**Hand-over after the visit: stunt quadcopter**

The customer is a toy brand that sells only through its own web shop. It wants a small ready-to-fly quadcopter that flies upright and upside down, 50,000 a year. Most returns of its present range are for breakage in the post or in the first crash.

What they ask for:

- It lifts off, flies and lands either way up. On carpet with a 5 mm pile, only its feet may touch.
- Lift at full throttle is at least 1.5 times its weight, both ways up.
- It flies for 6 minutes at a mean draw of 12 W, from a 3.7 V rechargeable pack.
- It weighs 60 g at most, ready to fly.
- It travels fully assembled, in a tray 190 x 190 x 65 mm inside.
- A bump into a wall at walking pace, 1.5 m/s, must not bring the blades against the wall or anything else.
- A fall from 1 m onto a hard floor may break only parts that the owner can replace with one small screwdriver, with the electronics still closed up.
- Each propeller withstands a 3 N pull along its shaft, yet comes off by hand.
- The pilot can tell top from underside and front from rear in the air.
- It is used in dry rooms and calm, dry gardens.

It must work with two things that they already buy:

- a 2.4 GHz transmitter, with a range of 60 m
- a USB charger for a polarised two-pole BT2.0 plug, 2.0 mm pitch; the owner takes the pack out to charge it, without tools

**Design reasoning**

## What flying both ways up asks for

I plan for 50 g, a weight of 0.49 N, and work out the hover for 55 g. The cases that set sizes are:

- **Lift:** 0.74 N in all, upward or downward through the body.
- **Energy:** 12 W x 0.1 h = 1.2 Wh.
- **Propeller pull:** 3 N along one shaft.
- **Bump:** 50 g at 1.5 m/s on one guard, ½ x 0.05 x 1.5² = 56 mJ.
- **Heavy landing:** eight times the weight on one foot, 4 N.

| Choice | Taken | Alternative | Why it loses |
|---|---|---|---|
| Lift both ways | Motors reverse; fixed blades of symmetric section | Blades that change pitch | Four actuators and eight blade pivots in the crash zone |
| Drive | Propeller on the motor shaft | Gear reduction | The motor gives the torque directly; gears add a mesh and a shaft to every pod |
| Propeller | 62 mm | 50 mm | Ideal hover power rises by a factor of 62/50; a 10.4 W hover becomes about 12.9 W if losses scale with it |
| Feet for inverted landing | Raised ends of the guards, 85 mm from the centre | Posts on the body | They must stand inside the rotors, within 34 mm of the centre |
| Guard | Outward arc of 148° | Full ring | About 2.7 g more on four guards, on sides that a flat wall can't reach |

## Four rotors round a cell

The rotor axes lie 65 mm from the centre on the diagonals. The discs therefore end 34 mm out, just clear of the cell tub, whose corners reach 31 mm. Neighbouring axes are 92 mm apart. Over the guards the craft is 171 mm square.

Two shells meet at a level seam, 27.5 mm above the floor. The cell lies in the belly, with the flight board above it. Four hollow arms carry the leads.

## Motors that push up and pull down

Each rotor has a 7 x 20 mm coreless motor with a 1 mm shaft. I estimate 0.23 N of lift at 20,000 rpm and 1.8 A.

- **Torque:** 0.74 mN m/A x 1.8 A = 1.3 mN m. The 2 A limit gives 1.5 mN m for starting and reversing.
- **Voltage:** 1.8 A x 0.95 ohm + 0.74 mV s x 2,094 rad/s = 3.3 V, the low end of the cell's range.
- **Bearings:** inside the motor, a sintered bush takes the upward thrust and the end cap takes the downward thrust.

The can stands in the lower shell, gripped by four crush ribs. A turret on the upper shell holds its head down. Under it a foam pad takes up length tolerance. Four ledges 0.2 mm below the can take the push when a propeller is fitted, and the hub still clears the turret's collar by 0.5 mm.

A 3 N pull puts 0.75 N on each of the turret lid's four bridges. With a lever of 1.4 mm at most and a neck of 2.4 x 1.1 mm, that is about 2.2 MPa; ABS yields near 40 MPa.

At full throttle each coil makes 1.8² x 0.8 = 2.6 W of heat. Dry use allows four open windows round each can.

## Guards that become feet

The guard's band runs 39 mm from the rotor axis, 7.3 mm clear of the blade tips. Its ends sweep up to balls whose tops are 54.7 mm above the floor. Upside down, the propeller hubs stay 8.8 mm off the ground. Upright, the lowest part apart from the legs is the door's thumb tab, at 14.8 mm.

One screw per pod passes through leg, guard and lower shell into the upper shell. Undoing it frees a broken leg or guard. The other screws keep the shells shut.

In a heavy landing the leg is weakest at its larger opening, 14.6 mm from the toe, with a section modulus of about 1.5 mm³: 4 N x 14.6 / 1.5 = 39 MPa. Moist PA6 yields near 50 MPa. Upside down, 4 N on a ball bends the guard's band beside the gusset, 26 mm away, where the modulus is about 1.9 mm³: 4 x 26 / 1.9 = 55 MPa, too much. The band must be made deeper there.

## Power, board and leads

A 380 mAh cell holds 1.41 Wh; 300 mAh would hold 1.11 Wh, too little. The hover takes about 2.8 A. With all motors at their limit the peak is 8.1 A, against 9 A for the plug and protection circuit.

The board carries the controller, gyro, receiver and four H-bridges. It reads each motor's current and stops all four if a propeller stays blocked for 0.5 s. After switching on, and again after each landing, it must keep them off until a deliberate stick command; this lock isn't in the design yet. A slide switch in the belly turns the craft off.

Motor and lamp leads run through slots and clips in the arms to keyed plugs of two kinds. The power leads pass through relief holes in the board. The aerial is a quarter wave, 31 mm, under the dome.

## Pieces and how they are made

At 50,000 sets a year, moulds pay for all the plastic pieces. Guards and legs fit any corner, so each needs one design.

| Piece | Count | Material | Process | What it asks of the shape |
|---|---|---|---|---|
| Upper shell | 1 | ABS | Injection moulded, painted red | 0.9 mm wall; turret windows open upward |
| Lower shell | 1 | ABS | Injection moulded | 1 mm wall; sockets and bosses along the pull |
| Cradle | 1 | ABS | Injection moulded | Drafted walls under a flat roof |
| Battery door | 1 | ABS | Injection moulded; white warning underneath still to be added | Latch formed along the pull |
| Guard | 4 | PA6 | Injection moulded | Parting that climbs the struts |
| Leg | 4 | PA6 | Injection moulded | Widest at its lower edge |
| Propeller | 2 + 2 | PA6 | Injection moulded | One mould per hand, two colours |
| Flight board | 1 | FR4 | Etched, placed, soldered | All parts but the switch on top |
| Motor pads, cell pad | 4 + 1 | Foam | Die cut | Flat outlines |

Nylon goes where parts bend in a crash, ABS where they must stay true. Motors, cell, plugs, switch, LEDs and 16 thread-forming screws are bought.

## Building it and opening it again

1. Pads, motors and LEDs go into the lower shell from above.
2. The cradle, with the cell pad stuck in it, is screwed in; then the board is screwed to the cradle.
3. Plugs go on and leads are pressed into place.
4. The upper shell traps the motors; four arm screws hold it.
5. Guards and legs go on from below with the pod screws, then the propellers.
6. The power socket hangs out of the hatch to take the cell's plug. Cell and plugs go in, and the door snaps shut.

Changing a motor means removing the propellers and the eight screws under the arms and pods.

## Check against the brief

- **Either way up on carpet:** clearance met, with 14.8 mm upright and 8.8 mm inverted against a 5 mm pile; take-off, flight and landing both ways up are to be tested with the deeper band.
- **Lift:** 4 x 0.23 / 0.49 = 1.9 times the weight by estimate, or 1.7 times at 55 g; to be tested in both directions, also with the cell nearly empty.
- **Flight time:** to be tested; 1.41 Wh / 12 W = 7 min if the cell gives its full charge.
- **Mass:** not shown yet; an estimated 50 to 55 g as drawn, against 60 g. The stiffer guards' mass has to be worked out, and the craft weighed with them.
- **Tray:** met; 171 x 171 x 55 mm in 190 x 190 x 65 mm. Its supports for the craft have to be designed and drop-tested for the post.
- **Walking-pace bump:** missed. I estimate that a guard gives 1.2 mm per newton, so it reaches the blades at 6 N. That absorbs ½ x 6 N x 7.3 mm = 22 mJ, enough for about 0.9 m/s. Stiffer struts would add mass. Even so, before release the guards must be stiffened until they give at most 0.3 mm per newton: 7.3² / (2 x 0.3) = 89 mJ, where the bump of a 60 g craft brings 68 mJ. The new sections have to be worked out, and both the bump, with moist nylon, and the 1 m fall tested with them.
- **1 m fall:** to be tested. Legs, guards and propellers are replaceable from outside. A motor isn't: if the fall's 0.49 J bends a shaft, the guards must absorb more or the motor must come out from below.
- **Propeller pull:** the grip is estimated at 10 to 35 N, depending on moisture in the nylon. The 3 N, the motor's hold on its shaft and removal by hand are to be tested.
- **Orientation:** met; red top, black underside, orange propellers in front and black behind.
- **Range of 60 m:** to be tested with painted shells. The customer must name the transmitter's protocol, and the receiver must match it.
- **Charger and pack:** fit and access met; a keyed BT2.0 plug, 2.0 mm pitch, and a door that opens by hand, at an estimated 5 to 7 N. Ask for the charger's polarity, current and end voltage, which must suit the cell. Check tool-free access against the toy rules for the age on the box.
- **Volume:** the processes suit 50,000 a year.

Two weak spots remain. The blades are open to fingers from above, from below and from the inner side, and the pod screws' threads in ABS will wear with repeated repairs. Against the first, the controller is to hold the motors off until the pilot means to fly, and the battery door and the box are to carry a printed warning to keep fingers, hair and eyes away from turning blades. Before release the blades must be checked against the toy rules for rotors. Screens too fine for a finger would cost too much lift: at 60 g it is 4 x 0.23 / 0.59 = 1.56 times the weight, only 4% above the need. Against the second, test how many repairs the threads bear; if too few, the bosses need metal inserts. The model still has the softer guards.

design.py (build123d, millimetres) builds the pieces and their assembly, and ends with product, the parts list, where each made piece names the folder of its shop programs. Its other words: bodies: what moves as one, the first standing still; joins: how the copies of a body hold; joints: a tree, each at 0 in the pose drawn; holds_by: the pair that keeps a setting, or hand, or load; stops: copies that meet at the end of a range; cables: drawn only; order: each copy with the way it comes from, and how far; show: about six seconds of the product at work; limbs: a latch, tab or flap that bends as part of its piece; yearly: how many are made in a year; spec: the ratings, loads, sizes and flows of such a product; turn: leaves its place by turning; drives: what moves each axis; balances: it walks, flies, swims or balances. Part 1 of 2:

FILE: design.py
"""Toy quadcopter for upright and inverted flight.

The shells and what lies in them are drawn with the nose along +X and the arms on the diagonals.
Guard, leg, motor and propeller are drawn about their rotor's axis, with +X outward. Heights are above the floor.
"""
import functools
import math

from build123d import *


# Layout
HEADING = 225
ARM = 65
ARM_ANGLES = (45, 135, 225, 315)
SEAM = 27.5
WALL, UPPER_WALL = 1, 0.9
DRAFT, PIN_DRAFT = 1, 0.6
PLAY = 0.2

# Rim of the shells between two arms: distance along the arm, half width; the first row is the waist
END_RIM = ((18.1, 18.1), (23, 13.8), (30, 9.8), (40, 6.8), (50, 5.6), (61, 5.3))
SIDE_RIM = ((16.1, 16.1), (20, 12.4), (26, 8.7), (35, 6.1), (45, 5.4), (61, 5.2))

# Upper shell
DECK_TOP, DECK_RADIUS = 34.9, 360
BEVEL = ((27.7, -0.55), (32, 3), (36.3, 7.3))  # height, how far it lies inside the rim
BEVEL_SECANT = 1.35
DOME_TOP, DOME_LONG, DOME_ROUND, DOME_FOOT = 39.6, 32.8, 26.5, 33.8
RELIEF, GROOVE = 0.3, 0.6
STRIPE = ((26, 0), (27.8, 1.2), (46, 1.2), (49.5, 4.6), (54.5, 4.6), (51, 0))
ARROW = ((51.8, 0), (53.6, 2.2), (58.5, 2.2), (58.5, 0))
DIMPLE_AT, DIMPLE_D = 48.2, 0.8
SIDE_SCALES = ((27.6, 2.3), (35, 2), (41, 1.8), (45.6, 1.8), (47.2, 3.8), (42.3, 4.1), (36.3, 4.6), (31.5, 5.7), (28, 5))
END_SCALES = ((28.2, 2.4), (35, 2), (41, 1.8), (45.6, 1.8), (47.4, 4.1), (42.5, 4.5), (36.5, 5.4), (31.3, 6.5), (26.8, 7.6))
SIDE_CUTS = (((29.7, 3), (31.2, 4.9)), ((35, 2.7), (35.8, 3.9)), ((41.3, 2.5), (41.9, 3.4)))  # the grooves between the scales, from end to end
END_CUTS = (((30.2, 3), (31.2, 5.7)), ((35.4, 2.7), (36.2, 4.7)), ((41.4, 2.5), (42.2, 3.8)))
PANEL_END, PANEL_ACROSS, PANEL_WIDE, PANEL_WAIST = 23.2, -2, 7.6, 20.5
VENTS = ((19.6, 3.3, 3.9), (20.1, 0.7, 2.9))  # along the arm, across it, length
VENT_W = 1
DOME_BAND = ((12.8, 0), (9, 4.3), (0, 4.4), (-12, 3.8), (-18.6, 2.8), (-18.6, 0))
DOME_LEAF = ((9.2, 5.7), (-6, 5.9), (-12.4, 9), (-1, 11.2), (5.5, 10.4))
ARM_RIBS, RIB_T, UPPER_RIB_FOOT = (47, 52.5), 1.2, 29.2

# Pods
POD_R, SHOULDER, SHOULDER_R, POD_BULGE = 8.5, 35.8, 7.4, 8.25
TURRET_R, TURRET_TOP, COLLAR_R, COLLAR_TOP, COLLAR_BORE = 5, 39.3, 3.1, 39.8, 2.1
WINDOW_W, WINDOW_FROM = 3.4, 3.2
POD_RIB_AT, POD_RIB_R, POD_RIB_H, POD_RIB_LEAN = 7.3, 1.75, 8, 4
BEAD_AT, BEAD_R, BEAD_H = 7.9, 1.55, 0.9
POD_FOOT, POD_FOOT_R = 22.8, 7.8
CUP_R, CUP_FOOT, CUP_ROUND = 4.6, 15.9, 1
DUCT_AT, DUCT_W, DUCT_FOOT = -5.5, 4.4, 16.5
DUCT_RIB_AT, DUCT_RIB_D, DUCT_RIB_FOOT = -5.1, 1.2, 16.9
KNUCKLE_AT, KNUCKLE_R = 7.4, 2.3

# Lower shell
PAN = ((24, 1.9), (25.3, 0.15), (SEAM, 0))  # height, how far it lies inside the rim
PAN_ROOM = ((25, 2.6), (25.8, 1.2), (SEAM + 2, 0.95))
LIPS_AT, LIP_L, LIP_IN, LIP_T, LIP_H = (37.2, 49.8), 1.8, 1.15, 1.15, 0.5
BELLY = ((17.8, 45.4, 33.6, 3), (18.6, 47.4, 35.8, 3.5), (21, 48.8, 39.2, 3.5), (25.4, 49.4, 42.4, 3))  # height, length, width, corner
BELLY_FOOT = BELLY[0][0]
GILLS, GILL_W, GILL_FOOT = ((33, 6.6), (35.5, 6), (38, 5.4)), 1.4, 24.2  # along the arm, across it
HATCH_REAR, HATCH_FRONT, HATCH_LEFT, HATCH_RIGHT, HATCH_R, HATCH_LEAD_IN = -21.6, 21.3, 15.1, -10.5, 1, 0.4
LOWER_RIB_TOP, WIRE_SLOT, CLIP_FROM, CLIP_TO = 26.6, 1.05, 30.5, 35.2  # a slot pinches two leads side by side
RECESS_L, RECESS_Y, RECESS_TOP = 9.6, -11.9, 20.8  # for the finger on the switch

# Screws: thread-forming, 1.4 mm
SCREW_D, PILOT_D, CLEAR_D, HEAD_D, HEAD_H = 1.4, 1.1, 1.6, 2.7, 1.2
POD_SCREW, ARM_SCREW, SHORT_SCREW = 10, 6, 5
BOSS_D, WELL_D, LEAD_IN = 3, 3.1, 0.2
ARM_BOSS_D = WELL_D + 2 * WALL
ARM_SCREW_AT, ARM_SCREW_SEAT, POD_SCREW_AT, CRADLE_SCREW_AT = 33.5, 25.4, 6.5, 17.7

# Motor: coreless 720, 7 x 20 with a 1 mm shaft
MOTOR_D, MOTOR_L, MOTOR_TOP, SHAFT_D, SHAFT_TOP = 7, 20, 38.2, 1, 44
MOTOR_FOOT = MOTOR_TOP - MOTOR_L
MOTOR_GRIP, MOTOR_PLAY, GRIP_RIB_D = 0.09, 0.1, 1.2
NOSE_D, NOSE_H, MAGNET_D, COMMUTATOR_D, COIL_FOOT, COIL_TOP = 2.6, 0.7, 5.1, 1.6, 3, 17.5
MOTOR_PAD_D, MOTOR_PAD_T, LEDGE_GAP = 4.5, 2, 0.2  # the can may sink so far into its pad

# Lamps: 3 mm LEDs that shine down from the arms
LAMP_AT, LAMP_SEAT = 41, 26.1
LAMP_D, LAMP_L, LAMP_FLANGE, LAMP_LEGS, LAMP_PITCH = 3, 5.2, 1, 4, 2.5

# Propeller
HUB_D, HUB_FOOT, HUB_TOP, SPINNER_D, SPINNER_TOP = 3.8, 40.5, 44, 3.1, 45.9
PROP_BORE, PROP_GRIP, PROP_RIB_D = 1.1, 0.09, 0.2  # three narrow crush ribs grip the shaft, whose end bottoms in the bore
BLADE_Z, BLADE_EDGE = 42.3, 0.5
BLADE = ((1, 3.1, 44, 1.5), (4, 4.5, 38, 1.4), (8, 7, 31, 1.1), (12, 8.6, 24, 0.9), (16, 9.2, 20, 0.8),
         (20, 8.9, 17, 0.75), (24, 7.8, 16, 0.7), (28, 5.3, 15, 0.7), (31, 2.8, 15, 0.7))  # radius, chord, pitch angle, thickness
BLADE_ANGLES = (147, 62, 171, 76)

# Guard
GUARD_R, BALL_D = 39, 2.6
BAND = ((0, 40.1, 3, 1.4), (12, 40.1, 3, 1.4), (24, 40.1, 3, 1.4), (34, 40.4, 3, 1.4), (44, 41.9, 3, 1.4),
        (54, 44.8, 2.8, 1.4), (64, 48.8, 2.2, 1.3), (74, 53.4, 1.4, 1.1))  # angle, height, depth, thickness
STRUT_ANGLE, STRUT_T = 24, 1.6
STRUT = ((7.5, 21.4, 2.1), (12, 21.5, 2.3), (16.5, 22.9, 3), (21, 25.4, 3.2), (25.5, 28.7, 3.3), (30, 32.7, 3.2),
         (34.5, 37, 3), (38.8, 40.1, 2.4))  # radius, height, depth
GUSSET, GUSSET_ANGLES, GUSSET_T = ((32.5, 36.1), (38.8, 40.5)), (19.5, 33), 1.2  # radius and height of its point and its root
RING_R, RING_T, RING_TAB_W = 8, 0.9, 7.4
YOKE_T, YOKE_SEAT_T, SLEEVE_R, SLEEVE_FROM = 2.6, 1.8, 5.7, -3  # the yoke is thinner where the leg's head is let in
YOKE = ((2, 5.3), (7.6, 4.7), (13.6, 6.6), (13.4, 4.6), (12, 0))  # hollow flank from the sleeve to the strut, then the hollow front edge
SADDLE_R, SADDLE_H = 3.4, 1.1
RING_FOOT, YOKE_FOOT, LEG_TOP = POD_FOOT - RING_T, POD_FOOT - YOKE_T, POD_FOOT - YOKE_SEAT_T

# Leg: distance from the rotor's axis, height, slope below the level, thickness
LEG = ((8.9, 23.5, 84, 3.5), (10, 17.7, 72, 3.5), (12.1, 12.7, 59, 3.3), (15.2, 8.4, 46, 2.9), (19.2, 5, 34, 2.5),
       (23.8, 2.6, 22, 2.1), (29, 1.25, 9, 1.9), (34.4, 0.95, 0, 1.9))
LEG_W, LEG_TAPER, LEG_GROOVE_W, LEG_GROOVE_DEEP, TOE_R = 4.1, 0.3, 2.2, 0.7, 2.3
LEG_SHIELD = ((18.2, 1), (21.6, 1), (23.6, 0.4), (23.6, -0.4), (21.6, -1), (18.2, -1), (19.4, 0))
LEG_SLOT_AT, LEG_SLOT_L, LEG_SLOT_W = 27.8, 4.8, 1.3
EYE_D, EYE_FLOOR, LEG_HEEL = 5.6, 1.5, 11.1
EYE_ARCH = ((3.5, 18.4), (7, 17.8), (9.5, 15.4))  # the eye's underside runs into the leg's
POD_SCREW_SEAT = LEG_TOP - EYE_FLOOR

# Cell: an 802036 pouch with its protection board taped on the front end, at its largest length
POUCH_L, CELL_HEAD, CELL_W, CELL_T, CELL_X, CELL_PLAY, CELL_END_PLAY, CELL_LEAD_Y = 36, 3, 20, 8, -1.4, 0.3, 0.5, -7.5
CELL_L = POUCH_L + CELL_HEAD
DOOR_TOP = BELLY_FOOT + WALL
CELL_PAD_L, CELL_PAD_W, CELL_PAD_T, CELL_PAD_R, CELL_PAD_SQUEEZE = 14, 10, 2, 2, 0.3
PAD_SEAT = DOOR_TOP + CELL_T + (1 - CELL_PAD_SQUEEZE) * CELL_PAD_T
SOCKET_X, SOCKET_Y, SOCKET_L, SOCKET_W, SOCKET_H = -5, 13.2, 8, 3.4, 6.4  # BT2.0 socket, as its envelope
PLUG_OUT, PLUG_IN, PLUG_W, PLUG_H, POLE_PITCH = 7, 5, 2.2, 5, 2  # BT2.0 plug, as its envelope
GRIP_PITCH, GRIP_DEEP = 1.6, 0.2
SOCKET_Z, PLUG_END = DOOR_TOP + SOCKET_H / 2, SOCKET_X + SOCKET_L + PLUG_OUT

# Cradle and door
ROOF, ROOF_WINDOW_AT, ROOF_WINDOW_L, ROOF_WINDOW_W, LEAD_WINDOW_X = SEAM, 14, 7.6, 17.6, 6.2
STOP_W, FIN_FOOT, STOP_FOOT, POST_FOOT, NEST_LAP = 12, 22.2, 24, 25.5, 0.7
TONGUE_X, TONGUE_W, TONGUE_T, TONGUE_ROOT, TONGUE_LAP, DOOR_SWING = 18.9, 2.8, 1.2, 3.2, 1.2, 22
LATCH_X, LATCH_W, LATCH_T, LATCH_Z, LATCH_GAP, LATCH_SILL, LATCH_SWING = 4.5, 12, 1.2, 25.6, 1, -15.7, 10
BARB, BARB_W, BARB_LAND, BARB_RAMP, LATCH_TAB, NAIL_LIP, NAIL_LIP_T = 0.8, 3, 0.3, 3.5, 3, 0.9, 1

# Flight board, with two pegs on its left that locate it one way round only
BOARD_L, BOARD_W, BOARD_T, BOARD_CORNER, BOARD_Z = 36, 30, 0.8, 1.5, 29.8
BOARD_HOLE_X, BOARD_HOLE_Y, BOARD_HOLE_D = 15.3, 12.7, 1.7
PEG_X, PEG_Y, PEG_D, PEG_OUT = 11.8, 13.2, 1.4, 0.8
POWER_PADS, RELIEF_HOLES, RELIEF_D, AERIAL_PAD = ((-2.3, 12), (0.7, 10.1)), ((4.3, 13.4), (7.1, 12.2)), 1.4, (0, -13.5)
BOARD_TOP = BOARD_Z + BOARD_T
LEAD_D, POWER_LEAD_D, POWER_BEND = 0.6, 1.1, 3.4

# Sockets on the board, plugged from above: Molex Pico-EZmate for the motors, JST ACH for the lamps; as their envelopes
JACK_X, MOTOR_JACK_Y, LAMP_JACK_Y, JACK_W, JACK_WALL, JACK_FLOOR, JACK_PITCH = 14.95, 7.95, 2.65, 4.2, 0.5, 0.3, 1.2
MOTOR_JACK, LAMP_JACK = (4.5, 1.55), (4.3, 1.4)  # length, height
JACK_LEAD_Z = 0.85

# Slide switch SS12D00 under the board, clear of the cradle's wall and ear
SWITCH_X, SWITCH_Y, SWITCH_L, SWITCH_W, SWITCH_H, SWITCH_PITCH = -8, -13.6, 8.6, 3.7, 3.7, 2.54
KNOB_W, KNOB_L, KNOB_TRAVEL, KNOB_PLAY = 1.5, 8, 2, 0.4

BAYS = ((0, END_RIM), (90, SIDE_RIM), (180, END_RIM), (270, SIDE_RIM))
BOARD_HOLES = [(x * BOARD_HOLE_X, y * BOARD_HOLE_Y) for x in (1, -1) for y in (1, -1)]
BOARD_PEGS = [(x * PEG_X, PEG_Y) for x in (1, -1)]
CRADLE_SCREWS = [(x * BOARD_HOLE_X, y * CRADLE_SCREW_AT) for x in (1, -1) for y in (1, -1)]
CORNERS = ((1, 1), (-1, 1), (-1, -1), (1, -1))  # the arms' quadrants: front left, rear left, rear right, front right
UP, DOWN = (Align.CENTER, Align.CENTER, Align.MIN), (Align.CENTER, Align.CENTER, Align.MAX)


def polar(radius, angle):
    return radius * math.cos(math.radians(angle)), radius * math.sin(math.radians(angle))


def on_arms(along=0, z=0):
    """A place on each arm, with +X outward."""
    return [Rot(0, 0, angle) * Pos(along, 0, z) for angle in ARM_ANGLES]


def beside_arms(bay_angle):
    """The two arms of a bay as planes with +X outward and +Y toward the bay."""
    return [Plane(origin=(0, 0, 0), x_dir=(*polar(1, bay_angle + side * 45), 0), z_dir=(0, 0, -side)) for side in (1, -1)]


def both_sides(half):
    """An outline from its half on +Y."""
    return [*half, *[(x, -y) for x, y in reversed(half) if y]]


def upright(sketch, z0=0, z1=60):
    with BuildPart() as prism:
        extrude(sketch.moved(Pos(0, 0, z0)), z1 - z0, dir=(0, 0, 1))
    return prism.part


def rim_curve(bay_angle, rows, inset, z):
    """The hollow curve from one arm to the next."""
    half = [Vector(along + across, along - across) / math.sqrt(2) for along, across in rows]
    points = [Vector(p.X, -p.Y) for p in half[:0:-1]] + half
    steps = [0]
    for a, b in zip(points, points[1:]):
        steps.append(steps[-1] + (b - a).length)
    rim = Edge.make_spline(points, parameters=steps)
    inside = [p + rim.tangent_at(p).cross(Vector(0, 0, -1)) * inset + Vector(0, 0, z) for p in points]
    return Edge.make_spline([p.rotate(Axis.Z, bay_angle) for p in inside], parameters=steps)


def plan(inset, z):
    """The X outline of the body."""
    curves = [rim_curve(angle, rows, inset, z) for angle, rows in BAYS]
    ends = [Edge.make_line(a @ 1, b @ 0) for a, b in zip(curves, curves[1:] + curves[:1])]
    return Face(Wire([edge for pair in zip(curves, ends) for edge in pair]))


def bevel(bay_angle, rows, depth):
    """What the broad bevel of one bay takes off the deck."""
    sections = []
    for z, inset in BEVEL:
        curve = rim_curve(bay_angle, rows, inset + depth * BEVEL_SECANT, z)
        far = Vector(*polar(ARM, bay_angle), z)
        sections.append(Wire([curve, Edge.make_line(curve @ 1, far), Edge.make_line(far, curve @ 0)]))
    return Solid.make_loft(sections)


@functools.cache
def dome(depth):
    with BuildPart() as cap:
        with BuildSketch(Plane.XZ):
            with Locations((0, DOME_TOP - DOME_ROUND)):
                Ellipse(DOME_LONG - depth, DOME_ROUND - depth)
            split(bisect_by=Plane.XZ.offset(DOME_ROUND - DOME_TOP))
        revolve(axis=Axis((0, 0, DOME_TOP - DOME_ROUND), (1, 0, 0)))
        split(bisect_by=Plane.XY.offset(DOME_FOOT - depth))
    return cap.part


@functools.cache
def deck(depth):
    """Body and arms above the seam, so far under their skin."""
    radius = DECK_RADIUS - depth
    with BuildPart() as body:
        with BuildSketch(Plane.XZ):
            with BuildLine():
                top, edge = (0, DECK_TOP - depth), (ARM, DECK_TOP - DECK_RADIUS + math.sqrt(radius ** 2 - ARM ** 2))
                RadiusArc(top, edge, radius)
                Polyline(edge, (ARM, SEAM - 1), (0, SEAM - 1), top)
            make_face()
        revolve()
        extrude(plan(depth, SEAM), DOME_TOP - SEAM, dir=(0, 0, 1), mode=Mode.INTERSECT)
        for angle, rows in BAYS:
            add(bevel(angle, rows, depth), mode=Mode.SUBTRACT)
    return body.part


def pod_barrel(depth):
    """The red half of a pod, up to its shoulder."""
    with BuildPart() as barrel:
        with BuildSketch(Plane.XZ) as side:
            with BuildLine():
                foot, top = (POD_R - depth, SEAM), (SHOULDER_R - depth, SHOULDER - depth)
                ThreePointArc(foot, (POD_BULGE - depth, (SEAM + SHOULDER - depth) / 2), top)
                Polyline(top, (0, top[1]), (0, SEAM), foot)
            make_face()
            fillet(side.vertices().group_by(Axis.Y)[-1].sort_by(Axis.X)[-1], 0.4)
        revolve()
    return barrel.part


def pod_cap():
    """Barrel, outer rib, and the turret with four windows that holds the motor down."""
    with BuildPart() as rib:
        add(boss(POD_RIB_H, -1, 2 * POD_RIB_R - 0.3))
        fillet(rib.edges().sort_by(Axis.Z)[-1], 0.9)
    with BuildPart() as cap:
        add(pod_barrel(0))
        with BuildSketch(Plane.XZ) as side:
            Polygon((0, SHOULDER), (TURRET_R, SHOULDER), (TURRET_R - 0.1, TURRET_TOP), (COLLAR_R, TURRET_TOP),
                    (COLLAR_R - 0.2, COLLAR_TOP), (0, COLLAR_TOP), align=None)
            fillet(side.vertices().sort_by_distance((TURRET_R, TURRET_TOP, 0))[0], 0.5)
        revolve()
        with BuildSketch(Plane.XY.offset(SHOULDER)):
            with PolarLocations(WINDOW_FROM, 4):
                RectangleRounded(TURRET_R, WINDOW_W, 0.5, align=(Align.MIN, Align.CENTER))
        extrude(amount=COLLAR_TOP - SHOULDER, taper=-DRAFT, mode=Mode.SUBTRACT)
        with Locations(Pos(POD_RIB_AT, 0, SEAM) * Rot(0, -POD_RIB_LEAN, 0) * Rot(0, 0, 180)):
            add(rib.part)
        split(bisect_by=Plane.XY.offset(SEAM))
        with Locations((BEAD_AT, 0, SEAM)):
            Cone(BEAD_R, BEAD_R - 0.2, BEAD_H, align=UP)
    return cap.part


def turret_room():
    with BuildPart() as room:
        with BuildSketch(Plane.XZ):
            r, mouth = (MOTOR_D + MOTOR_PLAY) / 2, SHOULDER - UPPER_WALL
            Polygon((0, mouth - 1), (r + 0.4, mouth - 1), (r + 0.4, mouth), (r, mouth + 0.4), (r, MOTOR_TOP), (COLLAR_BORE, MOTOR_TOP),
                    (COLLAR_BORE, COLLAR_TOP), (0, COLLAR_TOP), align=None)
        revolve()
    return room.part


@functools.cache
def upper_body(depth):
    """Deck, dome and barrels as one solid, so far under their skin."""
    with BuildPart() as body:
        add(deck(depth))
        add(dome(depth))
        with Locations(*on_arms(ARM)):
            add(pod_barrel(depth))
    return body.part


def deck_pattern():
    """The raised stripes, scales and side panels, seen from above."""
    with BuildSketch() as pattern:
        with Locations(*on_arms()):
            Polygon(*both_sides(STRIPE)[::-1], align=None)
            Polygon(*both_sides(ARROW)[::-1], align=None)
        with Locations(*on_arms(DIMPLE_AT)):
            Circle(DIMPLE_D / 2, mode=Mode.SUBTRACT)
        for angle, rows in BAYS:
            arms = beside_arms(angle)
            for arm in arms:
                scales, cuts = (END_SCALES, END_CUTS) if rows is END_RIM else (SIDE_SCALES, SIDE_CUTS)
                add(Face(Wire.make_polygon([arm.from_local_coords(p) for p in scales])))
                for start, end in ([arm.from_local_coords(p) for p in cut] for cut in cuts):
                    SlotCenterPoint((start + end) / 2, end, GROOVE, mode=Mode.SUBTRACT)
            if rows is SIDE_RIM:
                corners = ((PANEL_END, PANEL_WIDE), (PANEL_END, PANEL_ACROSS), (PANEL_END / 2, PANEL_ACROSS))
                left, right = ([arm.from_local_coords(p) for p in corners] for arm in arms)
                with BuildLine():
                    Polyline(*left, *right[::-1])
                    ThreePointArc(right[0], polar(PANEL_WAIST, angle), left[0])
                make_face()
    return pattern.sketch


def leaf_grooves():
    """The two long outlines on the dome, seen from above."""
    with BuildSketch() as grooves:
        with BuildLine():
            front, inner, rear, outer, shoulder = DOME_LEAF
            Line(front, inner)
            TangentArc(inner, rear, tangent=Vector(inner) - Vector(front))
            flank = ThreePointArc(rear, outer, shoulder)
            TangentArc(shoulder, front, tangent=flank % 1)
        make_face()
        fillet([grooves.vertices().sort_by(Axis.X)[end] for end in (0, -1)], GROOVE + 0.2)
        add(offset(grooves.sketch, -GROOVE, mode=Mode.PRIVATE), mode=Mode.SUBTRACT)
        mirror(about=Plane.XZ)
    return grooves.sketch


def boss(z0, z1, d=BOSS_D):
    """A drafted post that is d across at z0, its free end."""
    with BuildPart() as post:
        root = d / 2 + abs(z1 - z0) * math.tan(math.radians(DRAFT))
        with Locations((0, 0, min(z0, z1))):
            Cone(*((d / 2, root) if z0 < z1 else (root, d / 2)), abs(z1 - z0), align=UP)
    return post.part


def pilot(mouth, end):
    """The cored hole for a thread-forming screw, with its lead-in."""
    way, taper = math.copysign(LEAD_IN, end - mouth), abs(end - mouth) / 2 * math.tan(math.radians(PIN_DRAFT))
    with BuildPart() as hole:
        with BuildSketch(Plane.XZ):
            with BuildLine():
                Polyline((0, mouth), (PILOT_D / 2 + LEAD_IN, mouth), (PILOT_D / 2 + taper, mouth + way), (PILOT_D / 2 - taper, end), (0, end), close=True)
            make_face()
        revolve()
    return hole.part


def cross_rib(z0, z1):
    """A drafted rib across an arm, thinnest at z0."""
    with BuildPart() as rib:
        with BuildSketch(Plane.XZ):
            with BuildLine():
                root = RIB_T / 2 + abs(z1 - z0) * math.tan(math.radians(DRAFT))
                Polyline((-RIB_T / 2, z0), (RIB_T / 2, z0), (root, z1), (-root, z1), close=True)
            make_face()
        extrude(amount=POD_R, both=True)
    return rib.part


def make_upper_shell():
    pod_boss = boss(POD_FOOT + WALL, SHOULDER)
    with BuildPart() as inside:
        with Locations(*on_arms(ARM_SCREW_AT)):
            add(boss(SEAM, DECK_TOP))
        with Locations(*on_arms(ARM + POD_SCREW_AT)):
            add(pod_boss)
        for along in ARM_RIBS:
            with Locations(*on_arms(along)):
                add(cross_rib(UPPER_RIB_FOOT, DECK_TOP))
    with BuildPart() as shell:
        add(deck(0))
        add(deck(-RELIEF) & upright(deck_pattern(), SEAM + 1))
        add(dome(0))
        with BuildSketch(mode=Mode.PRIVATE) as band:
            Polygon(*both_sides(DOME_BAND), align=None)
        add(dome(-RELIEF - 0.1) & upright(band.sketch))
        add(upright(leaf_grooves(), DECK_TOP + RELIEF) - dome(RELIEF - 0.05), mode=Mode.SUBTRACT)
        with Locations(*on_arms(ARM)):
            add(pod_cap())
        add(upper_body(UPPER_WALL) - inside.part, mode=Mode.SUBTRACT)
        with Locations(*on_arms(ARM)):
            add(turret_room(), mode=Mode.SUBTRACT)
        with Locations(*on_arms(ARM + POD_SCREW_AT)):
            add(pod_boss.split(Plane.XY.offset(SEAM), Keep.BOTTOM))
            add(pilot(POD_FOOT + WALL, POD_SCREW_SEAT + POD_SCREW + 1), mode=Mode.SUBTRACT)
        with Locations(*on_arms(ARM_SCREW_AT)):
            add(pilot(SEAM, ARM_SCREW_SEAT + ARM_SCREW + 1), mode=Mode.SUBTRACT)
        with BuildSketch(Plane.XY.offset(SEAM)):
            for angle in (90, 270):
                for side in (1, -1):
                    for along, across, length in VENTS:
                        with Locations(Rot(0, 0, angle + side * 45) * Pos(along, -side * across)):
                            SlotOverall(length, VENT_W)
        extrude(amount=DOME_TOP - SEAM, mode=Mode.SUBTRACT)
    return shell.part


def belly(depth):
    """The tub that holds the cell, so far under its skin."""
    with BuildPart() as tub:
        for k, (z, length, width, corner) in enumerate(BELLY):
            with BuildSketch(Plane.XY.offset(z + depth * (1, 0.6, 0.2, 1)[k])):
                shrink = depth * (0.3, 0.9, 1.15, 1.1)[k]
                RectangleRounded(length - 2 * shrink, width - 2 * shrink, corner - shrink)
        loft(ruled=True)
    return tub.part


def pod_bowl(depth):
    """The black half of a pod, down to the guard's ring."""
    with BuildPart() as bowl:
        with BuildSketch(Plane.XZ):
            with BuildLine():
                top, foot = (POD_R - depth, SEAM), (POD_FOOT_R - depth * 0.9, POD_FOOT + depth)
                RadiusArc(top, foot, 20)
                Polyline(foot, (0, foot[1]), (0, SEAM), top)
            make_face()
        revolve()
    return bowl.part


def cup_outline(more=0):
    """Motor cup and wire duct, seen from below."""
    with BuildSketch() as outline:
        Circle(CUP_R + more)
        SlotCenterPoint((DUCT_AT / 2, 0), (DUCT_AT, 0), DUCT_W + 2 * more)
        with Locations(*[(DUCT_RIB_AT, side * (DUCT_W / 2 + 0.1)) for side in (1, -1)]):
            Circle(DUCT_RIB_D / 2 + more)
    return outline.sketch


def pod_base():
    """Bowl, outer knuckle, motor cup and the duct for the motor's leads."""
    with BuildPart() as cup:
        add(boss(CUP_FOOT, POD_FOOT, 2 * CUP_R - 0.24))
        fillet(cup.edges().sort_by(Axis.Z)[0], CUP_ROUND)
    with BuildPart() as duct:
        with BuildSketch(Plane.XY.offset(POD_FOOT)):
            SlotCenterPoint((DUCT_AT / 2, 0), (DUCT_AT, 0), DUCT_W)
        extrude(amount=DUCT_FOOT - POD_FOOT, taper=DRAFT)
        fillet(duct.edges().group_by(Axis.Z)[0], 0.6)
        with Locations(*[(DUCT_RIB_AT, side * (DUCT_W / 2 + 0.1)) for side in (1, -1)]):
            add(boss(DUCT_RIB_FOOT, POD_FOOT, DUCT_RIB_D - 0.2))
    with BuildPart() as base:
        add([pod_bowl(0), cup.part, duct.part])
        with Locations((KNUCKLE_AT, 0)):
            add(boss(POD_FOOT, SEAM, 2 * KNUCKLE_R))
    return base.part


def motor_seat():
    """The motor's seat with four crush ribs on four ledges, the way for its leads, and the pocket for the upper shell's boss."""
    floor, r = POD_FOOT + WALL, (MOTOR_D + MOTOR_PLAY) / 2
    with BuildPart() as rib:
        with Locations((0, 0, CUP_FOOT)):
            Cylinder(GRIP_RIB_D / 2, MOTOR_FOOT + 3 - CUP_FOOT, align=UP)
        chamfer(rib.edges().sort_by(Axis.Z)[-1], 0.35)
    with BuildPart() as seat:
        with BuildSketch(Plane.XZ):
            Polygon((0, CUP_FOOT + WALL), (r - 0.3, CUP_FOOT + WALL), (r, CUP_FOOT + WALL + 0.3), (r + 0.07, floor - 0.4), (r + 0.5, floor), (0, floor), align=None)
        revolve()
        with PolarLocations((MOTOR_D - MOTOR_GRIP + GRIP_RIB_D) / 2, 4, start_angle=45):
            add(rib.part, mode=Mode.SUBTRACT)
        with BuildSketch(Plane.XY.offset(MOTOR_FOOT - LEDGE_GAP)):
            with PolarLocations(MOTOR_PAD_D / 2 + PLAY / 2, 4, start_angle=45):
                Rectangle(2 * WALL, GRIP_RIB_D + PLAY, align=(Align.MIN, Align.CENTER))
        extrude(amount=-2 * WALL, mode=Mode.SUBTRACT)
        with BuildSketch(Plane.XY.offset(floor)):
            SlotCenterPoint((DUCT_AT / 2, 0), (DUCT_AT, 0), DUCT_W - 2 * WALL)
        extrude(amount=DUCT_FOOT - POD_FOOT, taper=DRAFT)
        with Locations((POD_SCREW_AT, 0)):
            add(boss(floor, SEAM, BOSS_D + PLAY))
    return seat.part


def pan(levels):
    with BuildPart() as tray:
        loft([plan(inset, z) for z, inset in levels], ruled=True)
    return tray.part


def switch_recess(more=0):
    """The step in the belly's right edge in which the switch's knob stands."""
    with BuildPart() as recess:
        with BuildSketch(Plane.XY.offset(RECESS_TOP + more)):
            with Locations((SWITCH_X, RECESS_Y + more)):
                RectangleRounded(RECESS_L + 2 * more, 2 * RECESS_L, 1 + more, align=(Align.CENTER, Align.MAX))
        extrude(amount=BELLY_FOOT - WALL - RECESS_TOP - more, taper=-DRAFT if more < WALL else -DRAFT / 2)
    return recess.part


def hatch_outline(more=0):
    """The opening for the cell, with a bay on its right for the door's latch."""
    bay_rear, bay_front = (LATCH_X + way * (LATCH_W / 2 + CELL_PLAY + more) for way in (-1, 1))
    rear, front, left, right, sill = HATCH_REAR - more, HATCH_FRONT + more, HATCH_LEFT + more, HATCH_RIGHT - more, LATCH_SILL - more
    with BuildSketch() as outline:
        Polygon((front, left), (rear, left), (rear, right), (bay_rear, right), (bay_rear, sill), (bay_front, sill), (bay_front, right), (front, right), align=None)
        fillet(outline.vertices().group_by(Axis.X)[0] + outline.vertices().group_by(Axis.X)[-1], HATCH_R + more)
    return outline.sketch


def make_lower_shell():
    floor = PAN[0][0]
    with BuildPart() as inside:
        with Locations(*on_arms(ARM_SCREW_AT)):
            add(boss(SEAM, floor, ARM_BOSS_D))
        with BuildSketch(Plane.XY.offset(floor)):  # a clip beside each boss holds the arm's four leads under the seam
            for place, (x, y) in zip(on_arms((CLIP_FROM + CLIP_TO) / 2), CORNERS):
                with Locations(place * Pos(0, -x * y * ((ARM_BOSS_D + RIB_T) / 2 + WIRE_SLOT + 0.05))):
                    SlotOverall(CLIP_TO - CLIP_FROM, RIB_T)
        extrude(amount=SEAM - floor)
        add(switch_recess(WALL))
        with Locations(*on_arms(LAMP_AT)):
            add(boss(LAMP_SEAT, floor, LAMP_D + 2 * (WALL + PLAY)))
        for along in ARM_RIBS:
            with Locations(*on_arms(along)):
                add(cross_rib(LOWER_RIB_TOP, floor))
            with Locations(*on_arms(along, floor + WALL + 0.2)):
                Box(2 * RIB_T, WIRE_SLOT, SEAM - floor, align=UP, mode=Mode.SUBTRACT)
        with Locations(*CRADLE_SCREWS):
            add(boss(ROOF, DOOR_TOP, BOSS_D + PLAY))
        with BuildSketch(Plane.XY.offset(floor)):
            with Locations(*[place for along in LIPS_AT for place in on_arms(along)]):
                Rectangle(LIP_L, 2 * POD_R)
            add(plan(LIP_IN + LIP_T, 0), mode=Mode.SUBTRACT)
        extrude(amount=SEAM + 2 * LIP_H - floor)
    with BuildPart() as room:
        add([pan(PAN_ROOM), belly(WALL)])
        with Locations(*on_arms(ARM)):
            add(pod_bowl(WALL))
        with Locations(*on_arms(ARM, SEAM)):
            Cylinder(POD_R - WALL, 2 * LIP_H, align=UP)
        add(inside.part, mode=Mode.SUBTRACT)
    with BuildPart() as shell:
        add([pan(PAN), belly(0)])
        extrude(plan(LIP_IN, SEAM), LIP_H, dir=(0, 0, 1))
        with Locations(*on_arms(ARM)):
            add(pod_base())
        with BuildSketch(Plane.XY.offset(GILL_FOOT)):
            for side in (1, -1):
                for along, across in GILLS:
                    with Locations(Rot(0, 0, side * 45) * Pos(along, -side * across)):
                        SlotOverall(2 * GILL_W, GILL_W, rotation=90)
        extrude(amount=PAN[1][0] - GILL_FOOT)
        add(room.part, mode=Mode.SUBTRACT)
        with Locations(*on_arms(ARM)):
            add(motor_seat(), mode=Mode.SUBTRACT)
        for z, more in ((BELLY_FOOT, HATCH_LEAD_IN), (BELLY_FOOT + HATCH_LEAD_IN, 0), (DOOR_TOP + WALL, 0)):
            with BuildSketch(Plane.XY.offset(z)):
                add(hatch_outline(more))
        loft(ruled=True, mode=Mode.SUBTRACT)
        add(switch_recess(), mode=Mode.SUBTRACT)
        with BuildSketch(Plane.XY.offset(RECESS_TOP)):
            with Locations((SWITCH_X, SWITCH_Y)):
                RectangleRounded(KNOB_W + KNOB_TRAVEL + 2 * KNOB_PLAY, KNOB_W + 2 * KNOB_PLAY, KNOB_PLAY)
        extrude(amount=2 * WALL, taper=-5 * DRAFT, mode=Mode.SUBTRACT)
        with Locations(*on_arms(ARM_SCREW_AT, floor), *on_arms(ARM + POD_SCREW_AT, POD_FOOT)):
            Cylinder(CLEAR_D / 2, SEAM - floor, align=UP, mode=Mode.SUBTRACT)
        with Locations(*on_arms(ARM_SCREW_AT, floor)):
            Cylinder(WELL_D / 2, ARM_SCREW_SEAT - floor, align=UP, mode=Mode.SUBTRACT)
        with Locations(*on_arms(LAMP_AT, floor)):
            Cylinder((LAMP_D + PLAY) / 2, LAMP_SEAT - floor, align=UP, mode=Mode.SUBTRACT)
        with Locations(*CRADLE_SCREWS):
            add(pilot(ROOF, ROOF + WALL - SHORT_SCREW - 1), mode=Mode.SUBTRACT)
    return shell.part


def band_planes():
    """The guard's band from ball to ball: an upright plane through the rotor's axis at each row, with depth and thickness."""
    rows = [(-angle, *rest) for angle, *rest in BAND[:0:-1]] + list(BAND)
    return [(Plane((*polar(GUARD_R, angle), z), x_dir=(*polar(1, angle), 0), z_dir=(*polar(1, angle - 90), 0)), depth, t) for angle, z, depth, t in rows]


def leg_head(more=0):
    """The leg's eye and heel, seen from above."""
    with BuildSketch() as head:
        with Locations((POD_SCREW_AT, 0)):
            Circle(EYE_D / 2 + more)
            Rectangle(LEG_HEEL - POD_SCREW_AT + more, LEG_W + 2 * more, align=(Align.MIN, Align.CENTER))
    return head.sketch


def make_guard():
    """A ring and sleeve round the motor cup, a thick yoke with a saddle on the pod's knuckle, two struts, and the band."""
    with BuildPart() as strut:
        for radius, z, depth in STRUT:
            with BuildSketch(Plane.YZ.offset(radius)):
                with Locations((0, z)):
                    RectangleRounded(STRUT_T, depth, 0.4)
        loft()
    with BuildPart() as gusset:
        with BuildSketch(Plane.XZ):
            Polygon(*[(r, z - GUSSET_T / 2) for r, z in GUSSET], *[(r, z + GUSSET_T / 2) for r, z in GUSSET[::-1]], align=None)
        revolve(revolution_arc=90)
        with BuildSketch():
            Polygon(polar(GUSSET[0][0] + 0.1, STRUT_ANGLE), *[polar(GUARD_R + 1, angle) for angle in GUSSET_ANGLES], align=None)
        extrude(amount=BAND[-1][1], mode=Mode.INTERSECT)
    with BuildPart() as guard:
        with BuildSketch(Plane.XY.offset(RING_FOOT)):
            Circle(RING_R)
            SlotCenterPoint((DUCT_AT / 2, 0), (DUCT_AT - 0.6, 0), RING_TAB_W)
        extrude(amount=RING_T)
        with BuildSketch(Plane.XY.offset(YOKE_FOOT)):
            with BuildLine():
                left = both_sides(YOKE)
                ThreePointArc(*left[:3])
                Line(*left[2:4])
                ThreePointArc(*left[3:6])
                Line(*left[5:7])
                ThreePointArc(*left[6:])
                Line(left[-1], left[0])
            make_face()
            Circle(SLEEVE_R)
            split(bisect_by=Plane.YZ.offset(SLEEVE_FROM))
        extrude(amount=YOKE_T)
        with BuildSketch(Plane.XY.offset(POD_FOOT)):
            with Locations((KNUCKLE_AT, 0)):
                Circle(SADDLE_R)
                Circle(KNUCKLE_R + PLAY / 2, mode=Mode.SUBTRACT)
            Circle(RING_R + PLAY, mode=Mode.SUBTRACT)
        extrude(amount=SADDLE_H)
        for half in (strut.part.rotate(Axis.Z, STRUT_ANGLE), gusset.part):
            add([half, half.mirror(Plane.XZ)])
        with BuildSketch(Plane.XY.offset(POD_FOOT)):
            add(cup_outline(PLAY / 2))
            with Locations((POD_SCREW_AT, 0)):
                Circle(CLEAR_D / 2)
        extrude(amount=-2 * YOKE_T, mode=Mode.SUBTRACT)
        extrude(leg_head(PLAY / 2).moved(Pos(0, 0, LEG_TOP)), YOKE_T, dir=(0, 0, -1), mode=Mode.SUBTRACT)
        for plane, depth, t in band_planes():
            with BuildSketch(plane):
                RectangleRounded(t, depth, 0.45)
        loft()
        with Locations(*[band_planes()[end][0].origin for end in (0, -1)]):
            Sphere(BALL_D / 2)
    return guard.part


def leg_planes():
    """A plane square to the leg at each row, with X across it and Y toward its upper face."""
    return [(Plane((x, 0, z), x_dir=(0, 1, 0), z_dir=(polar(1, -slope)[0], 0, polar(1, -slope)[1])), t) for x, z, slope, t in LEG]


def make_leg():
    toe = LEG[-1][0]
    with BuildPart() as groove:
        for plane, t in leg_planes():
            with BuildSketch(plane):
                with Locations((0, t / 2 - LEG_GROOVE_DEEP)):
                    Trapezoid(LEG_GROOVE_W + 1.2, 2, 70, rotation=180, align=(Align.CENTER, Align.MAX))
        loft()
        with BuildSketch():
            with Locations((LEG[1][0] + 1, 0)):
                SlotOverall(toe - LEG[1][0] - 2.1, LEG_W - 1.2, align=(Align.MIN, Align.CENTER))
        extrude(amount=LEG_TOP, mode=Mode.INTERSECT)
    with BuildPart() as eye:  # as deep as the leg is thick, with the screw's head sunk between two cheeks
        with BuildSketch(Plane.XZ):
            with BuildLine():
                ThreePointArc(*EYE_ARCH)
                Polyline(EYE_ARCH[-1], (EYE_ARCH[-1][0], LEG_TOP), (EYE_ARCH[0][0], LEG_TOP), EYE_ARCH[0])
            make_face()
        extrude(amount=EYE_D, both=True)
        with BuildSketch():
            with Locations((POD_SCREW_AT, 0)):
                Circle(EYE_D / 2)
                Circle(CLEAR_D / 2, mode=Mode.SUBTRACT)
            Circle(CUP_R + PLAY / 2, mode=Mode.SUBTRACT)
        extrude(amount=POD_FOOT, mode=Mode.INTERSECT)
    with BuildPart() as leg:
        for plane, t in leg_planes():
            with BuildSketch(plane) as section:
                Trapezoid(LEG_W, t, math.degrees(math.atan2(t, LEG_TAPER)))
                fillet(section.vertices(), 0.3)
        loft()
        with BuildSketch():
            SlotCenterPoint((toe / 2, 0), (toe - LEG_W / 2 - 0.3, 0), LEG_W + 0.2)
        extrude(amount=LEG_TOP, mode=Mode.INTERSECT)
        add(groove.part, mode=Mode.SUBTRACT)
        with BuildSketch(Plane.XZ):
            with Locations((toe - TOE_R, 0)):
                Rectangle(TOE_R, TOE_R, align=Align.MIN)
                Circle(TOE_R - 0.1, mode=Mode.SUBTRACT)
        extrude(amount=LEG_W, both=True, mode=Mode.SUBTRACT)
        with BuildSketch():
            Polygon(*LEG_SHIELD[::-1], align=None)
            with Locations((LEG_SLOT_AT, 0)):
                SlotOverall(LEG_SLOT_L, LEG_SLOT_W)
        extrude(amount=LEG[2][1], mode=Mode.SUBTRACT)
        add(eye.part)
        with BuildSketch(Plane.XY.offset(POD_SCREW_SEAT)):
            SlotCenterPoint((POD_SCREW_AT / 2, 0), (POD_SCREW_AT, 0), WELL_D)
        extrude(amount=-POD_SCREW, mode=Mode.SUBTRACT)
    return leg.part


def propeller(hand):
    """Two blades of symmetric section, which push alike either way; hand 1 lifts when it turns anticlockwise."""
    with BuildPart() as blade:
        for radius, chord, pitch, t in BLADE:
            with BuildSketch(Plane((radius, 0, BLADE_Z), x_dir=(0, *polar(1, hand * pitch)), z_dir=(1, 0, 0))):
                with BuildLine():
                    end, edge = (chord - BLADE_EDGE) / 2, BLADE_EDGE / 2
                    for way in (1, -1):
                        ThreePointArc((way * end, way * edge), (0, way * t / 2), (-way * end, way * edge))
                        ThreePointArc((-way * end, way * edge), (-way * chord / 2, 0), (-way * end, -way * edge))
                make_face()
        loft()
    with BuildPart() as prop:
        with BuildSketch(Plane.XZ):
            with BuildLine():
                r, dome_foot = SPINNER_D / 2, SPINNER_TOP - SPINNER_D / 2
                Polyline((0, SPINNER_TOP), (0, HUB_FOOT), (HUB_D / 2 - 0.05, HUB_FOOT), (HUB_D / 2, BLADE_Z), (HUB_D / 2 - 0.05, HUB_TOP), (r, dome_foot))
                RadiusArc((r, dome_foot), (0, SPINNER_TOP), -r)
            make_face()
        revolve()
        with PolarLocations(0, 2):
            add(blade.part)
        with BuildSketch(Plane.XY.offset(HUB_FOOT)):
            Circle(PROP_BORE / 2)
            with PolarLocations((SHAFT_D - PROP_GRIP + PROP_RIB_D) / 2, 3):
                Circle(PROP_RIB_D / 2, mode=Mode.SUBTRACT)
        extrude(amount=SHAFT_TOP - HUB_FOOT, mode=Mode.SUBTRACT)
        with Locations((0, 0, HUB_FOOT)):
            Cone(SHAFT_D / 2 + 0.3, SHAFT_D / 2 - 0.1, 0.4, align=UP, mode=Mode.SUBTRACT)
    return prop.part


def make_propeller_a():
    return propeller(-1)


def make_propeller_b():
    return propeller(1)


def latch_line():
    """The middle of the door's U-shaped latch, as y and z: root, start of the bend, top, end of the bend, thumb tab."""
    r, root = (LATCH_GAP + LATCH_T) / 2, HATCH_RIGHT - LATCH_T / 2
    bend = root - 0.15 - r
    return [(root, BELLY_FOOT), (bend + r, LATCH_Z), (bend, LATCH_Z + r), (bend - r, LATCH_Z), (LATCH_SILL + LATCH_T / 2 - PLAY, BELLY_FOOT - LATCH_TAB)]


def make_battery_door():
    """Two tongues lie on the left sill and the latch's two barbs on the right one; a finger presses the tab, and pulls the door open by its lip."""
    root, rise, top, fall, tab = (Vector(p) for p in latch_line())
    side, catch, sill = Plane.YZ.offset(LATCH_X), LATCH_SILL - BARB, DOOR_TOP + PLAY
    with BuildPart() as door:
        with BuildSketch(Plane.XY.offset(BELLY_FOOT)):
            with Locations((HATCH_REAR + PLAY, HATCH_RIGHT + PLAY)):
                RectangleRounded(HATCH_FRONT - HATCH_REAR - 2 * PLAY, HATCH_LEFT - HATCH_RIGHT - 2 * PLAY, HATCH_R - PLAY, align=Align.MIN)
            with Locations((LATCH_X, root.X)):
                Rectangle(LATCH_W, 2 * LATCH_T, align=(Align.CENTER, Align.MIN))
        extrude(amount=WALL)
        with BuildSketch(Plane.XY.offset(DOOR_TOP)):
            with Locations(*[(end * TONGUE_X, HATCH_LEFT + TONGUE_LAP) for end in (1, -1)]):
                RectangleRounded(TONGUE_W, TONGUE_ROOT + TONGUE_LAP, 0.8, align=(Align.CENTER, Align.MAX))
        extrude(amount=TONGUE_T, taper=DRAFT)
        with BuildSketch(side):
            with BuildLine():
                for half in (LATCH_T / 2, -LATCH_T / 2):
                    out, up = Vector(half, 0), Vector(0, half)
                    Line(root + out, rise + out)
                    ThreePointArc(rise + out, top + up, fall - out)
                    Line(fall - out, tab - out)
                for end in (root, tab):
                    Line(end - out, end + out)
            make_face()
        extrude(amount=LATCH_W / 2, both=True)
        edges = [side.offset(end * (LATCH_W - BARB_W) / 2) for end in (1, -1)]
        with BuildSketch(*edges):
            back = (tab.X + fall.X) / 2
            Polygon((catch, sill), (back, sill), (back, sill + BARB_RAMP), (catch, sill + BARB_LAND), align=None)
        extrude(amount=BARB_W / 2, both=True)
        with BuildSketch(*edges):  # only the tab goes on below the barbs
            with Locations((catch, sill)):
                Rectangle(top.X - catch, sill, align=(Align.MIN, Align.MAX))
        extrude(amount=BARB_W / 2, both=True, mode=Mode.SUBTRACT)
        with BuildSketch(side):
            with Locations(tab):
                Rectangle(LATCH_T / 2 + NAIL_LIP, NAIL_LIP_T, align=(Align.MAX, Align.MIN))
        extrude(amount=LATCH_W / 2 - BARB_W, both=True)
    return door.part


def fin(x0, x1, y0, y1, foot):
    """A drafted wall that hangs from the cradle's roof; the sizes hold at the roof."""
    with BuildPart() as wall:
        with BuildSketch(Plane.XY.offset(ROOF)):
            with Locations(((x0 + x1) / 2, (y0 + y1) / 2)):
                Rectangle(abs(x1 - x0), abs(y1 - y0))
        extrude(amount=foot - ROOF, taper=DRAFT / 2)
    return wall.part


def pad_pocket(more=0):
    with BuildPart() as pocket:
        with BuildSketch(Plane.XY.offset(ROOF)):
            with Locations((CELL_X, 0)):
                RectangleRounded(CELL_PAD_L + 2 * (CELL_PLAY + more), CELL_PAD_W + 2 * (CELL_PLAY + more), CELL_PAD_R + more)
        extrude(amount=PAD_SEAT + more - ROOF)
    return pocket.part


def make_cradle():
    """The bay's roof and walls, screwed to the shell beside each of the board's four posts, with a nest beside the cell for the mated plug and socket."""
    t, side, foot = WALL + 0.05, CELL_W / 2 + CELL_PLAY, DOOR_TOP + CELL_PLAY
    rear, front = (CELL_X + way * (CELL_L / 2 + CELL_END_PLAY) for way in (-1, 1))
    nest_rear, nest_front, nest_side = SOCKET_X - PLAY, PLUG_END + PLAY, SOCKET_Y + SOCKET_W / 2 + PLAY
    lap, ear_d, latch_room = nest_side - PLAY - NEST_LAP, BOSS_D + 2 * (PLAY + WALL), LATCH_W / 2 + 0.5
    with BuildPart() as peg:
        add(boss(BOARD_TOP + PEG_OUT, ROOF, PEG_D - 0.05))
        chamfer(peg.edges().sort_by(Axis.Z)[-1], 0.3)
    with BuildPart() as cradle:
        with BuildSketch(Plane.XY.offset(ROOF)):
            with Locations((CELL_X, 0)):
                Rectangle(front - rear + 2 * t, 2 * (side + t))
            with GridLocations(2 * BOARD_HOLE_X, 0, 2, 1):
                SlotCenterToCenter(2 * CRADLE_SCREW_AT, ear_d, rotation=90)
            Rectangle(2 * BOARD_HOLE_X, nest_side + t, align=(Align.CENTER, Align.MIN))
            with Locations((LEAD_WINDOW_X, side + t)):  # the socket drops through here as the board is put on
                RectangleRounded(SOCKET_H + 4 * PLAY, nest_side - side - t, 0.4, align=(Align.CENTER, Align.MIN), mode=Mode.SUBTRACT)
            with Locations((CELL_X, 0)), GridLocations(2 * ROOF_WINDOW_AT, 0, 2, 1):
                RectangleRounded(ROOF_WINDOW_L, ROOF_WINDOW_W, 1.5, mode=Mode.SUBTRACT)
            with Locations(*CRADLE_SCREWS):
                Circle(CLEAR_D / 2, mode=Mode.SUBTRACT)
        extrude(amount=WALL)
        add(pad_pocket(WALL))
        add(pad_pocket(), mode=Mode.SUBTRACT)
        add(fin(front, front + t, -STOP_W / 2, STOP_W / 2, STOP_FOOT))  # the cell's leads pass beside it and along its foot
        add(fin(rear - t, rear, -STOP_W / 2, STOP_W / 2, FIN_FOOT))
        add(fin(rear + WALL, front, side, side + t, foot))
        for x0, x1 in ((rear + WALL, LATCH_X - latch_room), (LATCH_X + latch_room, front)):
            add(fin(x0, x1, -side, -side - t, FIN_FOOT))
        add(fin(nest_rear - t, nest_front + t, nest_side, nest_side + t, FIN_FOOT))
        add(fin(nest_rear - t + PLAY / 2, nest_rear, lap, nest_side + t / 2, FIN_FOOT + PLAY))
        add(fin(nest_front, nest_front + t - PLAY / 2, side + t / 2, nest_side + t / 2, STOP_FOOT))
        add(fin(SOCKET_X + SOCKET_L / 2, SOCKET_X + SOCKET_L / 2 + t, lap, nest_side + t / 2, DOOR_TOP + SOCKET_H + CELL_PLAY))
        with BuildSketch(Plane.XY.offset(ROOF)):
            with Locations(*CRADLE_SCREWS):
                Circle(ear_d / 2)
                Circle(ear_d / 2 - WALL, mode=Mode.SUBTRACT)
            Rectangle(2 * BOARD_L, 2 * CRADLE_SCREW_AT, mode=Mode.SUBTRACT)
        extrude(amount=-LIP_H)
        with Locations(*BOARD_HOLES):
            add([boss(BOARD_Z, ROOF + WALL), boss(POST_FOOT, ROOF)])
            add(pilot(BOARD_Z, POST_FOOT), mode=Mode.SUBTRACT)
        with Locations(*BOARD_PEGS):
            add(peg.part)
    return cradle.part


def make_flight_board():
    with BuildPart() as board:
        with BuildSketch() as outline:
            Rectangle(BOARD_L, BOARD_W)
            chamfer(outline.vertices(), BOARD_CORNER)
            for holes, d in ((BOARD_HOLES, BOARD_HOLE_D), (BOARD_PEGS, PEG_D + PLAY), (RELIEF_HOLES, RELIEF_D)):
                with Locations(*holes):
                    Circle(d / 2, mode=Mode.SUBTRACT)
        extrude(amount=BOARD_T)
    return board.part


def make_motor_pad():
    with BuildPart() as pad:
        Cylinder(MOTOR_PAD_D / 2, MOTOR_PAD_T, align=UP)
    return pad.part


def make_cell_pad():
    with BuildPart() as pad:
        with BuildSketch():
            RectangleRounded(CELL_PAD_L, CELL_PAD_W, CELL_PAD_R)
        extrude(amount=CELL_PAD_T)
    return pad.part


def make_motor_stator():
    """Steel can, end cap, and the magnet round the two sintered bushes, as one solid"""
    r, bore = MOTOR_D / 2, SHAFT_D / 2 + 0.02
    with BuildPart() as can:
        with BuildSketch(Plane.XZ):
            Polygon((0, 0), (r - 0.2, 0), (r, 0.2), (r, MOTOR_L - 0.3), (r - 0.3, MOTOR_L), (NOSE_D / 2, MOTOR_L), (NOSE_D / 2, MOTOR_L + NOSE_H),
                    (bore, MOTOR_L + NOSE_H), (bore, COIL_FOOT + 1.1), (MAGNET_D / 2, COIL_FOOT + 1.1), (MAGNET_D / 2, COIL_TOP + 0.3),
                    (r - 0.4, COIL_TOP + 0.3), (r - 0.4, COIL_FOOT - 0.3), (COMMUTATOR_D / 2 + 0.05, COIL_FOOT - 0.3), (COMMUTATOR_D / 2 + 0.05, 0.95), (0, 0.95), align=None)
        revolve()
    return can.part

def make_motor_rotor():
    """Shaft, commutator and the hollow coil."""
    outer, inner, tip = MOTOR_D / 2 - 0.5, MAGNET_D / 2 + 0.1, SHAFT_TOP - MOTOR_FOOT
    with BuildPart() as rotor:
        with BuildSketch(Plane.XZ):
            Polygon((0, 1), (COMMUTATOR_D / 2, 1), (COMMUTATOR_D / 2, COIL_FOOT), (outer, COIL_FOOT), (outer, COIL_TOP), (inner, COIL_TOP),
                    (inner, COIL_FOOT + 1), (SHAFT_D / 2, COIL_FOOT + 1), (SHAFT_D / 2, tip - 0.15), (SHAFT_D / 2 - 0.15, tip), (0, tip), align=None)
        revolve()
    return rotor.part


def make_cell():
    with BuildPart() as cell:
        with Locations((-CELL_HEAD / 2, 0)):
            Box(POUCH_L, CELL_W, CELL_T, align=UP)
        fillet(cell.edges(), 1)
        with BuildSketch(Plane.YZ.offset(CELL_L / 2)):
            with Locations((0, CELL_T / 2)):
                RectangleRounded(CELL_W - 2 * PLAY, CELL_T - 2 * PLAY, 1)
        extrude(amount=-CELL_HEAD - 1)
    return cell.part


def plug_section(more=0):
    """Keyed by two cut corners."""
    with BuildSketch(Plane.YZ) as section:
        Rectangle(PLUG_W + more, PLUG_H + more)
        chamfer(section.vertices().group_by(Axis.X)[-1], 0.7)
    return section.sketch


def grip(length, width, height):
    """A housing about the origin, with finger grooves in both broad faces."""
    with BuildPart() as housing:
        Box(length, width, height)
        with GridLocations(GRIP_PITCH, width, 3, 2):
            Box(GRIP_PITCH / 2, 2 * GRIP_DEEP, height, mode=Mode.SUBTRACT)
    return housing.part


def make_power_socket():
    """Its mouth is at x = 0."""
    with BuildPart() as socket:
        with Locations((-SOCKET_L / 2, 0)):
            add(grip(SOCKET_L, SOCKET_W, SOCKET_H))
        extrude(plug_section(), -PLUG_IN, mode=Mode.SUBTRACT)
    return socket.part


def make_cell_plug():
    with BuildPart() as plug:
        with Locations((PLUG_OUT / 2, 0)):
            add(grip(PLUG_OUT, SOCKET_W - PLAY, SOCKET_H - 2 * PLAY))
        extrude(plug_section(0.03), PLAY - PLUG_IN)
    return plug.part


def jack_plug(length, height, more):
    """Keyed by two cut corners; its leads leave toward +X."""
    with BuildPart() as plug:
        with BuildSketch(Plane.XY.offset(JACK_FLOOR)) as outline:
            Rectangle(length - 2 * JACK_WALL + more, JACK_W - 2 * JACK_WALL + more)
            chamfer(outline.vertices().group_by(Axis.X)[0], JACK_WALL)
        extrude(amount=height - JACK_FLOOR)
    return plug.part


def jack(length, height):
    with BuildPart() as socket:
        Box(length, JACK_W, height, align=UP)
        add(jack_plug(length, height, 0), mode=Mode.SUBTRACT)
        with Locations((length / 2, 0, JACK_FLOOR)):
            Box(length / 2, JACK_PITCH + LEAD_D + PLAY, height, align=UP, mode=Mode.SUBTRACT)
    return socket.part


def make_motor_socket():
    return jack(*MOTOR_JACK)


def make_motor_plug():
    return jack_plug(*MOTOR_JACK, 0.03)


def make_lamp_socket():
    return jack(*LAMP_JACK)


def make_lamp_plug():
    return jack_plug(*LAMP_JACK, 0.03)


def make_switch_body():
    """It hangs from z = 0; its three pins, soldered through the board, are left off"""
    with BuildPart() as body:
        Box(SWITCH_L, SWITCH_W, SWITCH_H, align=DOWN)
        with Locations((0, 0, -SWITCH_H)):
            Box(KNOB_W + KNOB_TRAVEL + 2 * PLAY, KNOB_W + PLAY / 2, SWITCH_H / 2, align=UP, mode=Mode.SUBTRACT)
        with Locations((0, 0, 2 * PLAY - SWITCH_H)):
            Box(SWITCH_L / 2 + KNOB_TRAVEL, SWITCH_W - 1, SWITCH_H / 2, align=UP, mode=Mode.SUBTRACT)
    return body.part


def make_switch_slider():
    with BuildPart() as slider:
        with Locations((0, 0, 2 * PLAY - SWITCH_H + 0.03)):
            Box(SWITCH_L / 2, SWITCH_W - 1.06, SWITCH_H / 2 - 0.06, align=UP)
            Box(KNOB_W, KNOB_W, KNOB_L + 2 * PLAY, align=DOWN)
    return slider.part


def make_lamp():
    with BuildPart() as lamp:
        Cylinder(LAMP_D / 2, LAMP_L, align=UP)
        fillet(lamp.edges().sort_by(Axis.Z)[-1], LAMP_D / 2 - 0.1)
        Cylinder(LAMP_D / 2 + 0.4, LAMP_FLANGE, align=UP)
        with GridLocations(LAMP_PITCH, 0, 2, 1):
            Box(0.5, 0.5, LAMP_LEGS, align=(Align.CENTER, Align.CENTER, Align.MAX))
    return lamp.part


def screw(length):
    with BuildPart() as pan_head:
        Cylinder(HEAD_D / 2, HEAD_H, align=UP)
        fillet(pan_head.edges().sort_by(Axis.Z)[-1], 0.45)
        with BuildSketch(Plane.XZ):
            Polygon((0, -length), (0.15, -length), (SCREW_D / 2, 1.1 - length), (SCREW_D / 2, 0), (0, 0), align=None)
        revolve()
        with Locations((0, 0, HEAD_H)), PolarLocations(0, 2, angular_range=180):
            Box(1.5, 0.35, 1.2, mode=Mode.SUBTRACT)
    return pan_head.part


def make_pod_screw():
    return screw(POD_SCREW)


def make_arm_screw():
    return screw(ARM_SCREW)


def make_short_screw():
    return screw(SHORT_SCREW)


CRAFT, FLIP = Rot(0, 0, HEADING), Rot(180, 0, 0)
ARMS = [CRAFT * place for place in on_arms()]
PODS = [arm * Pos(ARM, 0) for arm in ARMS]
PROPS = [Pos(pod.position) * Rot(0, 0, angle) for pod, angle in zip(PODS, BLADE_ANGLES)]
MOUTH = CRAFT * Pos(SOCKET_X + SOCKET_L, SOCKET_Y, SOCKET_Z)
SWITCH = CRAFT * Pos(SWITCH_X, SWITCH_Y, BOARD_Z)
MOTOR_JACKS, LAMP_JACKS = ([CRAFT * Pos(x * JACK_X, y * across, BOARD_TOP) * Rot(0, 0, 90 - 90 * x) for x, y in CORNERS] for across in (MOTOR_JACK_Y, LAMP_JACK_Y))
